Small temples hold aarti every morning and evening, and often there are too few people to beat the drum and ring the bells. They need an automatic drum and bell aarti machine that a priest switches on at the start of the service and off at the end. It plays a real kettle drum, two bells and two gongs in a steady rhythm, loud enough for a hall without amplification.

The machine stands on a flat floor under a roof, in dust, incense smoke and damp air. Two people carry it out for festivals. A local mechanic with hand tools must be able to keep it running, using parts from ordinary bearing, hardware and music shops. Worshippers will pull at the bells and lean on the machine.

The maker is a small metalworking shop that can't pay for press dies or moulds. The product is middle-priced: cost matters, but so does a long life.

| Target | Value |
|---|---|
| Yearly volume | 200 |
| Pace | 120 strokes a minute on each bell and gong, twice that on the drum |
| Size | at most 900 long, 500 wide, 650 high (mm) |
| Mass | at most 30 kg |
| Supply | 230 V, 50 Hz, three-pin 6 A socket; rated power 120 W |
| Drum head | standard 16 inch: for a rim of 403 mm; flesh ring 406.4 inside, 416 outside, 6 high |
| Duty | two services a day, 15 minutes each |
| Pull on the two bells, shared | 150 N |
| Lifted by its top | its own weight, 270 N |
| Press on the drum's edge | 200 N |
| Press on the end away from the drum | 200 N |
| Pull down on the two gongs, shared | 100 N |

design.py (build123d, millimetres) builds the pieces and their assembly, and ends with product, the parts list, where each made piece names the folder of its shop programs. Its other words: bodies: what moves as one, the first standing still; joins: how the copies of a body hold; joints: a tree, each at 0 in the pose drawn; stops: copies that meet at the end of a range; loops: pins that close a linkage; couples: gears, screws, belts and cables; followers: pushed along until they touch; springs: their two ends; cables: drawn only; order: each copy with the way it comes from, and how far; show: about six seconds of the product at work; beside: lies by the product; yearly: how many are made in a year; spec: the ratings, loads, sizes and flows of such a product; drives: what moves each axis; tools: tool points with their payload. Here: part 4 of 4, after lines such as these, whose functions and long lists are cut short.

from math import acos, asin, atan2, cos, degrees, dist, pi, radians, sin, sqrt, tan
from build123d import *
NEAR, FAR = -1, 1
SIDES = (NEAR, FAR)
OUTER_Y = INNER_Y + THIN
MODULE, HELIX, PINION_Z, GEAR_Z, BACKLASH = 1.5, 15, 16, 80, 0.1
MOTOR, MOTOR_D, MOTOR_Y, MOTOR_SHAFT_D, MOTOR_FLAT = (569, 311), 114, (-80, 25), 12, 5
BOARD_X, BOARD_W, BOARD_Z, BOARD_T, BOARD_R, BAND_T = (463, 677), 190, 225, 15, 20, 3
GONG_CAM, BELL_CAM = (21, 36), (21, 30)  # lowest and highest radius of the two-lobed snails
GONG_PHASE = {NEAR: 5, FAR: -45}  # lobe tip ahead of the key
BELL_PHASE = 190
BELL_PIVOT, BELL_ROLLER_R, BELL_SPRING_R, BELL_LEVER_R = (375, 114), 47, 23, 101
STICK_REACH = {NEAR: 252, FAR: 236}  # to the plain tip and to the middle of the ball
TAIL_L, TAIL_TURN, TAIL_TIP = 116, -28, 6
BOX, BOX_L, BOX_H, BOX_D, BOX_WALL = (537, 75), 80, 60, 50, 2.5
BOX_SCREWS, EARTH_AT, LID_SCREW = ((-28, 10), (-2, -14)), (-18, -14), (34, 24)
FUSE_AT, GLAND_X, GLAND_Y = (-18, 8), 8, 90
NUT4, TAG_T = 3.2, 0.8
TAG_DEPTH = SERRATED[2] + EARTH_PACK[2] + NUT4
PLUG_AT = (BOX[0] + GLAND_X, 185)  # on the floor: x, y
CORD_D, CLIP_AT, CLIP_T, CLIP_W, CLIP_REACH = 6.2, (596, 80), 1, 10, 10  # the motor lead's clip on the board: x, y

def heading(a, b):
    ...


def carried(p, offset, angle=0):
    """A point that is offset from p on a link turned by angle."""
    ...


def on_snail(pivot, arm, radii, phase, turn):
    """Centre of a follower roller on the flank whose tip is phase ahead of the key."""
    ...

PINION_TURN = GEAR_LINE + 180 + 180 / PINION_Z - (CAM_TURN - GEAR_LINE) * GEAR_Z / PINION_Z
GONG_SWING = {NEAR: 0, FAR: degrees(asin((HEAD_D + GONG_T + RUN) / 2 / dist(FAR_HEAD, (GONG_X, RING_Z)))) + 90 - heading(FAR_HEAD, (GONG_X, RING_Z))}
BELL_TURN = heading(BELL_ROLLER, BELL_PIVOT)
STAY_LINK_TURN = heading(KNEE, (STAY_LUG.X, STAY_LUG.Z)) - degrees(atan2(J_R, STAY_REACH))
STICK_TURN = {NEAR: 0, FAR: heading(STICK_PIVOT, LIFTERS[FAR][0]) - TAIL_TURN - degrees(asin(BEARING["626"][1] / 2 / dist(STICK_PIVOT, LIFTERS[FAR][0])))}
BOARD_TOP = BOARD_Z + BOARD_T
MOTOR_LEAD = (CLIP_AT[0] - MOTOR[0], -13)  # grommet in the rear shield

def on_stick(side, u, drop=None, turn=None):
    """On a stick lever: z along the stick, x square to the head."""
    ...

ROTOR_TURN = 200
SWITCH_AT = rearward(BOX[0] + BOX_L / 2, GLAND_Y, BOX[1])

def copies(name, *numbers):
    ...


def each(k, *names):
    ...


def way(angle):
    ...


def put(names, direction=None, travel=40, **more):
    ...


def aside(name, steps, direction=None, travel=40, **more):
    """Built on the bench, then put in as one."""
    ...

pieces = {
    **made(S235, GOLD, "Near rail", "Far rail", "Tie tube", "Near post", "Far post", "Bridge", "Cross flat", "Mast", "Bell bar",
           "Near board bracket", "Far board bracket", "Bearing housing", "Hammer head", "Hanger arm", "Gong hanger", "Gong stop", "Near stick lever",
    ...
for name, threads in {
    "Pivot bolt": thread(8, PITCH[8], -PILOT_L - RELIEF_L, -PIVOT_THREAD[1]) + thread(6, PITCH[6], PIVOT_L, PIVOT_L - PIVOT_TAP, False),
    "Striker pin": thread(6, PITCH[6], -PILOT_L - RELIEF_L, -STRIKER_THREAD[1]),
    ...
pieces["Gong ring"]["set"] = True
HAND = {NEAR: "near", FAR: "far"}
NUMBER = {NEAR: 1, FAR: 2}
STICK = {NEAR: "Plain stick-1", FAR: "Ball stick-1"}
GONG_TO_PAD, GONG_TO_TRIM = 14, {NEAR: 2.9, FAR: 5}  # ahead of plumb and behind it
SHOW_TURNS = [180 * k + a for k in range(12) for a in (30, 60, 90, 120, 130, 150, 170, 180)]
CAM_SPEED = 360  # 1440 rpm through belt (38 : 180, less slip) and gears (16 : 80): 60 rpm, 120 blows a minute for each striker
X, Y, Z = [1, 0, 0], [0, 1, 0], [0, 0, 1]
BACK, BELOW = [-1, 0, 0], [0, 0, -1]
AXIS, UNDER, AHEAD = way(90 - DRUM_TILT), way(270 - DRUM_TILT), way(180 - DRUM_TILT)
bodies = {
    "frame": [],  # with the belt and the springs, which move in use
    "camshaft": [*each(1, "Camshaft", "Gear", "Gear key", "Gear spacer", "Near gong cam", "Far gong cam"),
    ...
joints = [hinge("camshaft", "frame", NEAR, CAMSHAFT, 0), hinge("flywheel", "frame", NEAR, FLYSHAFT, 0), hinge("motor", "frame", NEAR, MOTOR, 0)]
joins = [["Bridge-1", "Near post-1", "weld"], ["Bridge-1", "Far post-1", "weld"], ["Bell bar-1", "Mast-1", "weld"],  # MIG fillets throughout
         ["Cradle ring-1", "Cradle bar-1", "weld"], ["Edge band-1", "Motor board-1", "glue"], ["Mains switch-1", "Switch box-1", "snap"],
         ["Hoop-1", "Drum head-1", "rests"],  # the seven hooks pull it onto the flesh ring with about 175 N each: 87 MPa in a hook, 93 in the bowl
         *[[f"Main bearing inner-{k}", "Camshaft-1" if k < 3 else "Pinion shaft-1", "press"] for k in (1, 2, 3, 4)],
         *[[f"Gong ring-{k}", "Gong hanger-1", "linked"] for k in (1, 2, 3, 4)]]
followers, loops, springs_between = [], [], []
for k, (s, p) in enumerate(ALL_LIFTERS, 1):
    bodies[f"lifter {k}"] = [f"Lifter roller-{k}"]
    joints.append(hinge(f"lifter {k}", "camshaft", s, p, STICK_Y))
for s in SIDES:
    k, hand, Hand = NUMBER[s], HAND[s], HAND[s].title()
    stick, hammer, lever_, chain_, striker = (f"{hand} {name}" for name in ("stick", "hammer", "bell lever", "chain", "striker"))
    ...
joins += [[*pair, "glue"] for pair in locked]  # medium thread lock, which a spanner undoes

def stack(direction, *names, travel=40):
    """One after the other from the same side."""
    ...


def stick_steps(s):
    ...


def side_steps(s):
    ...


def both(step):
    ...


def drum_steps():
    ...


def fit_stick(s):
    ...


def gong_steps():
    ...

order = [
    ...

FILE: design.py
    *aside("stick stop", [put("Stop bar-1"), *both(lambda k, o, i: [put(f"Drum rest-{k}", o)]), put(copies("Buffer", 1, 2), AXIS), put(copies("Buffer nut", 1, 2), UNDER)], AHEAD, 100),
    *both(lambda k, o, i: stack(o, f"Rest washer-{k}", f"Rest bolt-{k + 2}")),

    *aside("stick levers", [put("Stick shaft-1"), *stick_steps(NEAR), *stick_steps(FAR)], path=[[60 * v for v in way(180 + TAIL_TURN + STICK_TURN[FAR])], [0, 0, 150]]),
    put(copies("Stick spring", 1, 2), Z, 100),
    *aside("portal", [put("Bridge-1"), put("Near post-1", [0, -1, 0]), put("Far post-1", Y)], Z, 120),
    *both(lambda k, o, i: [put([f"Shaft bolt-{k}", f"Rest bolt-{k}"], o)]),
    put(["Cross flat-1", "Striker bracket-1"], BACK), put(copies("Portal bolt", 1, 2, 3, 4), BACK), put(copies("Portal nut", 1, 2, 3, 4), X),
    *aside("mast", [put("Mast-1"), put("Bell bar-1", Z)], BACK, 100), put(["Mast bolt-1", "Top mast bolt-1"], BACK), put(copies("Mast nut", 1, 2), X),
    put(copies("Hanger arm", 1, 2), X, 40), put(copies("Arm bolt", 1, 2), Z), put(copies("Arm nut", 1, 2), BELOW, 15),
    put(copies("Hanger rod", 1, 2), BACK, 70), put(copies("Hanger nut", 1, 2), BACK, 30), *stack(X, copies("Hanger nut", 3, 4), copies("Hanger nut", 5, 6)),
    *aside("gongs", gong_steps(), X, 60), put(copies("Hanger nut", 7, 8), X),
    put("Gear guard-1", X, 120), put(copies("Guard screw", 1, 2), Y),
    *aside("board", [
        put("Motor board-1"), put("Edge band-1", Z), *both(lambda k, o, i: [put(copies("Band nail", 3 * k - 2, 3 * k - 1, 3 * k), o)]),
        put(each(1, "Motor body", "Motor rotor", "Motor foot", "Capacitor cover"), Z),
        *stack(BELOW, copies("Motor washer", 1, 2, 3, 4), copies("Motor bolt", 1, 2, 3, 4)), put(copies("Motor nut", 1, 2, 3, 4), Z, 13),
        put("Motor pulley-1", [0, -1, 0]), put("Set screw-1", way(ROTOR_TURN), 20)], Z, 60),
    *stack(Z, copies("Board washer", 1, 2, 3, 4), copies("Board screw", 1, 2, 3, 4)), put(copies("Board nut", 1, 2, 3, 4), BELOW, 15),
    *side_steps(NEAR), *side_steps(FAR),
    put("Flywheel spacer-1", [0, -1, 0], 90), put("Flywheel key-1", way(PINION_TURN), 12), *stack([0, -1, 0], "Flywheel-1", "End washer-3", "End bolt-3"),
    put("Belt-1", in_place="wound"),  # endless: laid in the flywheel's groove, then over the small pulley with the motor slid forward
    put(copies("Bell", 1, 2), X), put(copies("Bell bolt", 1, 2), BACK),
    *aside("cradle", [put("Cradle bar-1"), put("Cradle ring-1", AXIS), *stack(UNDER, copies("Cradle leg", 1, 2), "Cradle tube-1")], AXIS, 60),
    put("Tie rod-3", [0, -1, 0], 170), *both(lambda k, o, i: stack(o, f"Stay-{k}", f"Rail washer-{k + 4}", f"Rail nut-{k + 4}")),
    *aside("drum", drum_steps(), path=[[0, 0, 16], [-20, 0, 30], [-300, 0, 150]]),
    put("Tail nut-1", BELOW, 20),
    *both(lambda k, o, i: [put(f"Stay link-{k}", way(STAY_LINK_TURN + 180), 30),
                           put(f"Knee bolt-{k}", o), put(f"Knee nut-{k}", i, 15), put(f"Stay nut-{k}", way(STAY_LINK_TURN + 180), 20)]),
    *[step for s in SIDES for step in fit_stick(s)],
    *aside("switch box", [put("Switch box-1"), put("Gland-1", BELOW), put("Gland-2", Z), put("Gland nut-1", Z, 12), put("Gland nut-2", BELOW, 12), put("Mains switch-1", X)], Y, 60),
    *stack(Y, copies("Box screw", 1, 2), "Earth tag-1", "Earth washer-2", "Earth lock nut-1", travel=60),
    *aside("lid", [put("Box lid-1"), put("Fuse holder-1", Y), put("Fuse nut-1", [0, -1, 0])], Y, 60),
    put(copies("Lid screw", 1, 2, 3, 4), Y), *stack(Z, "Cord clip-1", "Clip screw-1", "Plug-1"),
]


def at_box(p, y):
    return [BOX[0] + p[0], y, BOX[1] + p[1]]


def cable(d, finish, *through):
    return {"d": d, "finish": finish, "through": [["frame", list(point), list(direction)] for point, direction in through]}


IN, LID_Y = [0, -1, 0], OUTER_Y + BOX_D
CORD_END, LEAD_END = (at_box((GLAND_X, s * (BOX_H / 2 - 10)), GLAND_Y) for s in SIDES)
FUSE_TABS = [at_box(carried(FUSE_AT, (x, 0)), LID_Y - 24) for x in (-3, 3)]
# Live in, neutral in, live out, neutral out: the two tabs of a pole lie in line along the rocker, and the live pole is the lower one.
SWITCH_TABS = [list((SWITCH_AT * Pos(y, z, -17)).position) for y in (4, -4) for z in (-4, 4)]
EARTH_TAB = at_box(carried(EARTH_AT, (0, 10)), OUTER_Y + TAG_DEPTH + TAG_T / 2)
LEAD_AT, CLIP_Z = carried(MOTOR, MOTOR_LEAD), BOARD_TOP + CLIP_T + CORD_D / 2
BROWN, BLUE, GREEN = "brown plastic", "blue plastic", "green plastic"

# The one supply rail is 230 V 50 Hz from the plug, 1.1 A running and 3.5 A at the start
# Live: plug, cord, fuse T2A, switch, motor lead, motor with its run capacitor and thermal cut-out, which stays open until it is reset by hand.
# Neutral: through the switch's second pole. Earth: the cord's and the motor lead's green cores meet in the tag on the far plate's stud.
# Both cables are H05VV-F 3G0.75, gripped by the glands, and run behind the cams; the motor lead is clipped to the board.
# The switch, in the box's rear wall, is the stop: it cuts both poles, and the machine coasts to rest.
cables = [
    cable(CORD_D, "black plastic", ([PLUG_AT[0], PLUG_AT[1] - 21, 9], IN), ([PLUG_AT[0], GLAND_Y + 20, CORD_D / 2 + 0.1], IN), (at_box((GLAND_X, -BOX_H / 2 - 22), GLAND_Y), Z), (CORD_END, Z)),
    cable(CORD_D, "black plastic", (LEAD_END, Z), (at_box((GLAND_X, BOX_H / 2 + 26), GLAND_Y), Z), ([CLIP_AT[0], BOARD_W / 2 + 20, CLIP_Z - 22], Z),
          ([CLIP_AT[0], BOARD_W / 2 - 2, CLIP_Z], IN), ([CLIP_AT[0], CLIP_AT[1] - CLIP_W / 2, CLIP_Z], IN), ([LEAD_AT[0], MOTOR_Y[1] + 6, LEAD_AT[1]], IN)),
    cable(2, BROWN, (CORD_END, Z), (at_box((-8, -2), GLAND_Y - 8), BACK), (FUSE_TABS[0], Y)),
    cable(2, BROWN, (FUSE_TABS[1], IN), (SWITCH_TABS[0], X)),
    cable(2, BLUE, (CORD_END, Z), (SWITCH_TABS[1], X)),
    cable(2, GREEN, (CORD_END, Z), (at_box((-8, 4), GLAND_Y - 14), BACK), (EARTH_TAB, BELOW)),
    cable(2, BROWN, (SWITCH_TABS[2], BACK), (LEAD_END, Z)),
    cable(2, BLUE, (SWITCH_TABS[3], BACK), (LEAD_END, Z)),
    cable(2, GREEN, (EARTH_TAB, Z), (LEAD_END, Z)),
]


def playing(before, turn):
    roller = on_snail(BELL_PIVOT, BELL_ROLLER_R, BELL_CAM, BELL_PHASE - (-turn % 180), -1)
    move = {"camshaft": turn, **{f"{HAND[s]} bell lever": heading(roller, BELL_PIVOT) - BELL_TURN for s in SIDES}}
    for s in SIDES:
        since = (turn + GONG_PHASE[s] - GONG_PHASE[FAR]) % 180
        move[f"{HAND[s]} gong"] = GONG_SWING[s] - GONG_TO_PAD * cos(radians(min(since, 90)))
    return {"move": move, "seconds": (turn - before) / CAM_SPEED, "steady": True}


product = {
    "name": "Automatic drum and bell aarti machine",
    "yearly": 200,
    "pieces": pieces,
    "bodies": bodies,
    "joins": joins,
    "joints": joints,
    "loops": loops,
    "couples": [{"follows": "flywheel", "drive": "camshaft", "ratio": -GEAR_Z / PINION_Z, "between": ["Pinion shaft-1", "Gear-1"]},
                {"follows": "motor", "drive": "flywheel", "between": ["Motor pulley-1", "Flywheel-1"], "belt": "Belt-1"}],
    "followers": followers,
    "springs": springs_between,  # they give each blow: 0.8 J a stick, 0.2 J a hammer, 0.16 J a bell striker
    # in a blow the buffer gives 2 mm, and the stick flies past this stop onto the head
    "stops": [{"joint": f"{HAND[s]} stick", "at": -STICK_TURN[s], "between": each(NUMBER[s], "Stick socket", "Buffer")} for s in SIDES],
    "cables": cables,
    "tools": [{"on": STICK[s], "at": list(on_stick(s, STICK_REACH[s]).position), "payload_kg": 0} for s in SIDES],
    "drives": [{"joint": "camshaft", "by": ["Motor body-1", "Motor rotor-1"], "rated": 17, "peak": 30, "speed": CAM_SPEED, "brake": False}],
    "beside": ["Plug-1"],
    "order": order,
    "show": [playing(*step) for step in zip([0, *SHOW_TURNS], SHOW_TURNS)],
    "spec": {"size": [810, 435, 565], "grams": 27000, "volts": 230, "watts": 120,
             "work": [{"drive": "camshaft", "by": "motor", "out": "near stick", "travel": 25, "newtons": 1500, "rated": 17000}],
             "loads": [{"on": "Bell bar-1", "newtons": 150, "way": BACK}, {"on": "Bell bar-1", "newtons": 270, "way": Z},  # a pull, and lifting the machine
                       {"on": "Motor board-1", "newtons": 200, "way": BELOW, "at": [BOARD_X[1] - BOARD_R, 0, BOARD_TOP]},
                       {"on": "Hoop-1", "newtons": 200, "way": BELOW}, {"on": "Gong hanger-1", "newtons": 100, "way": BELOW},
                       {"on": "Stop bar-1", "newtons": 465, "way": UNDER}]},  # a stick's blow on its buffer
}
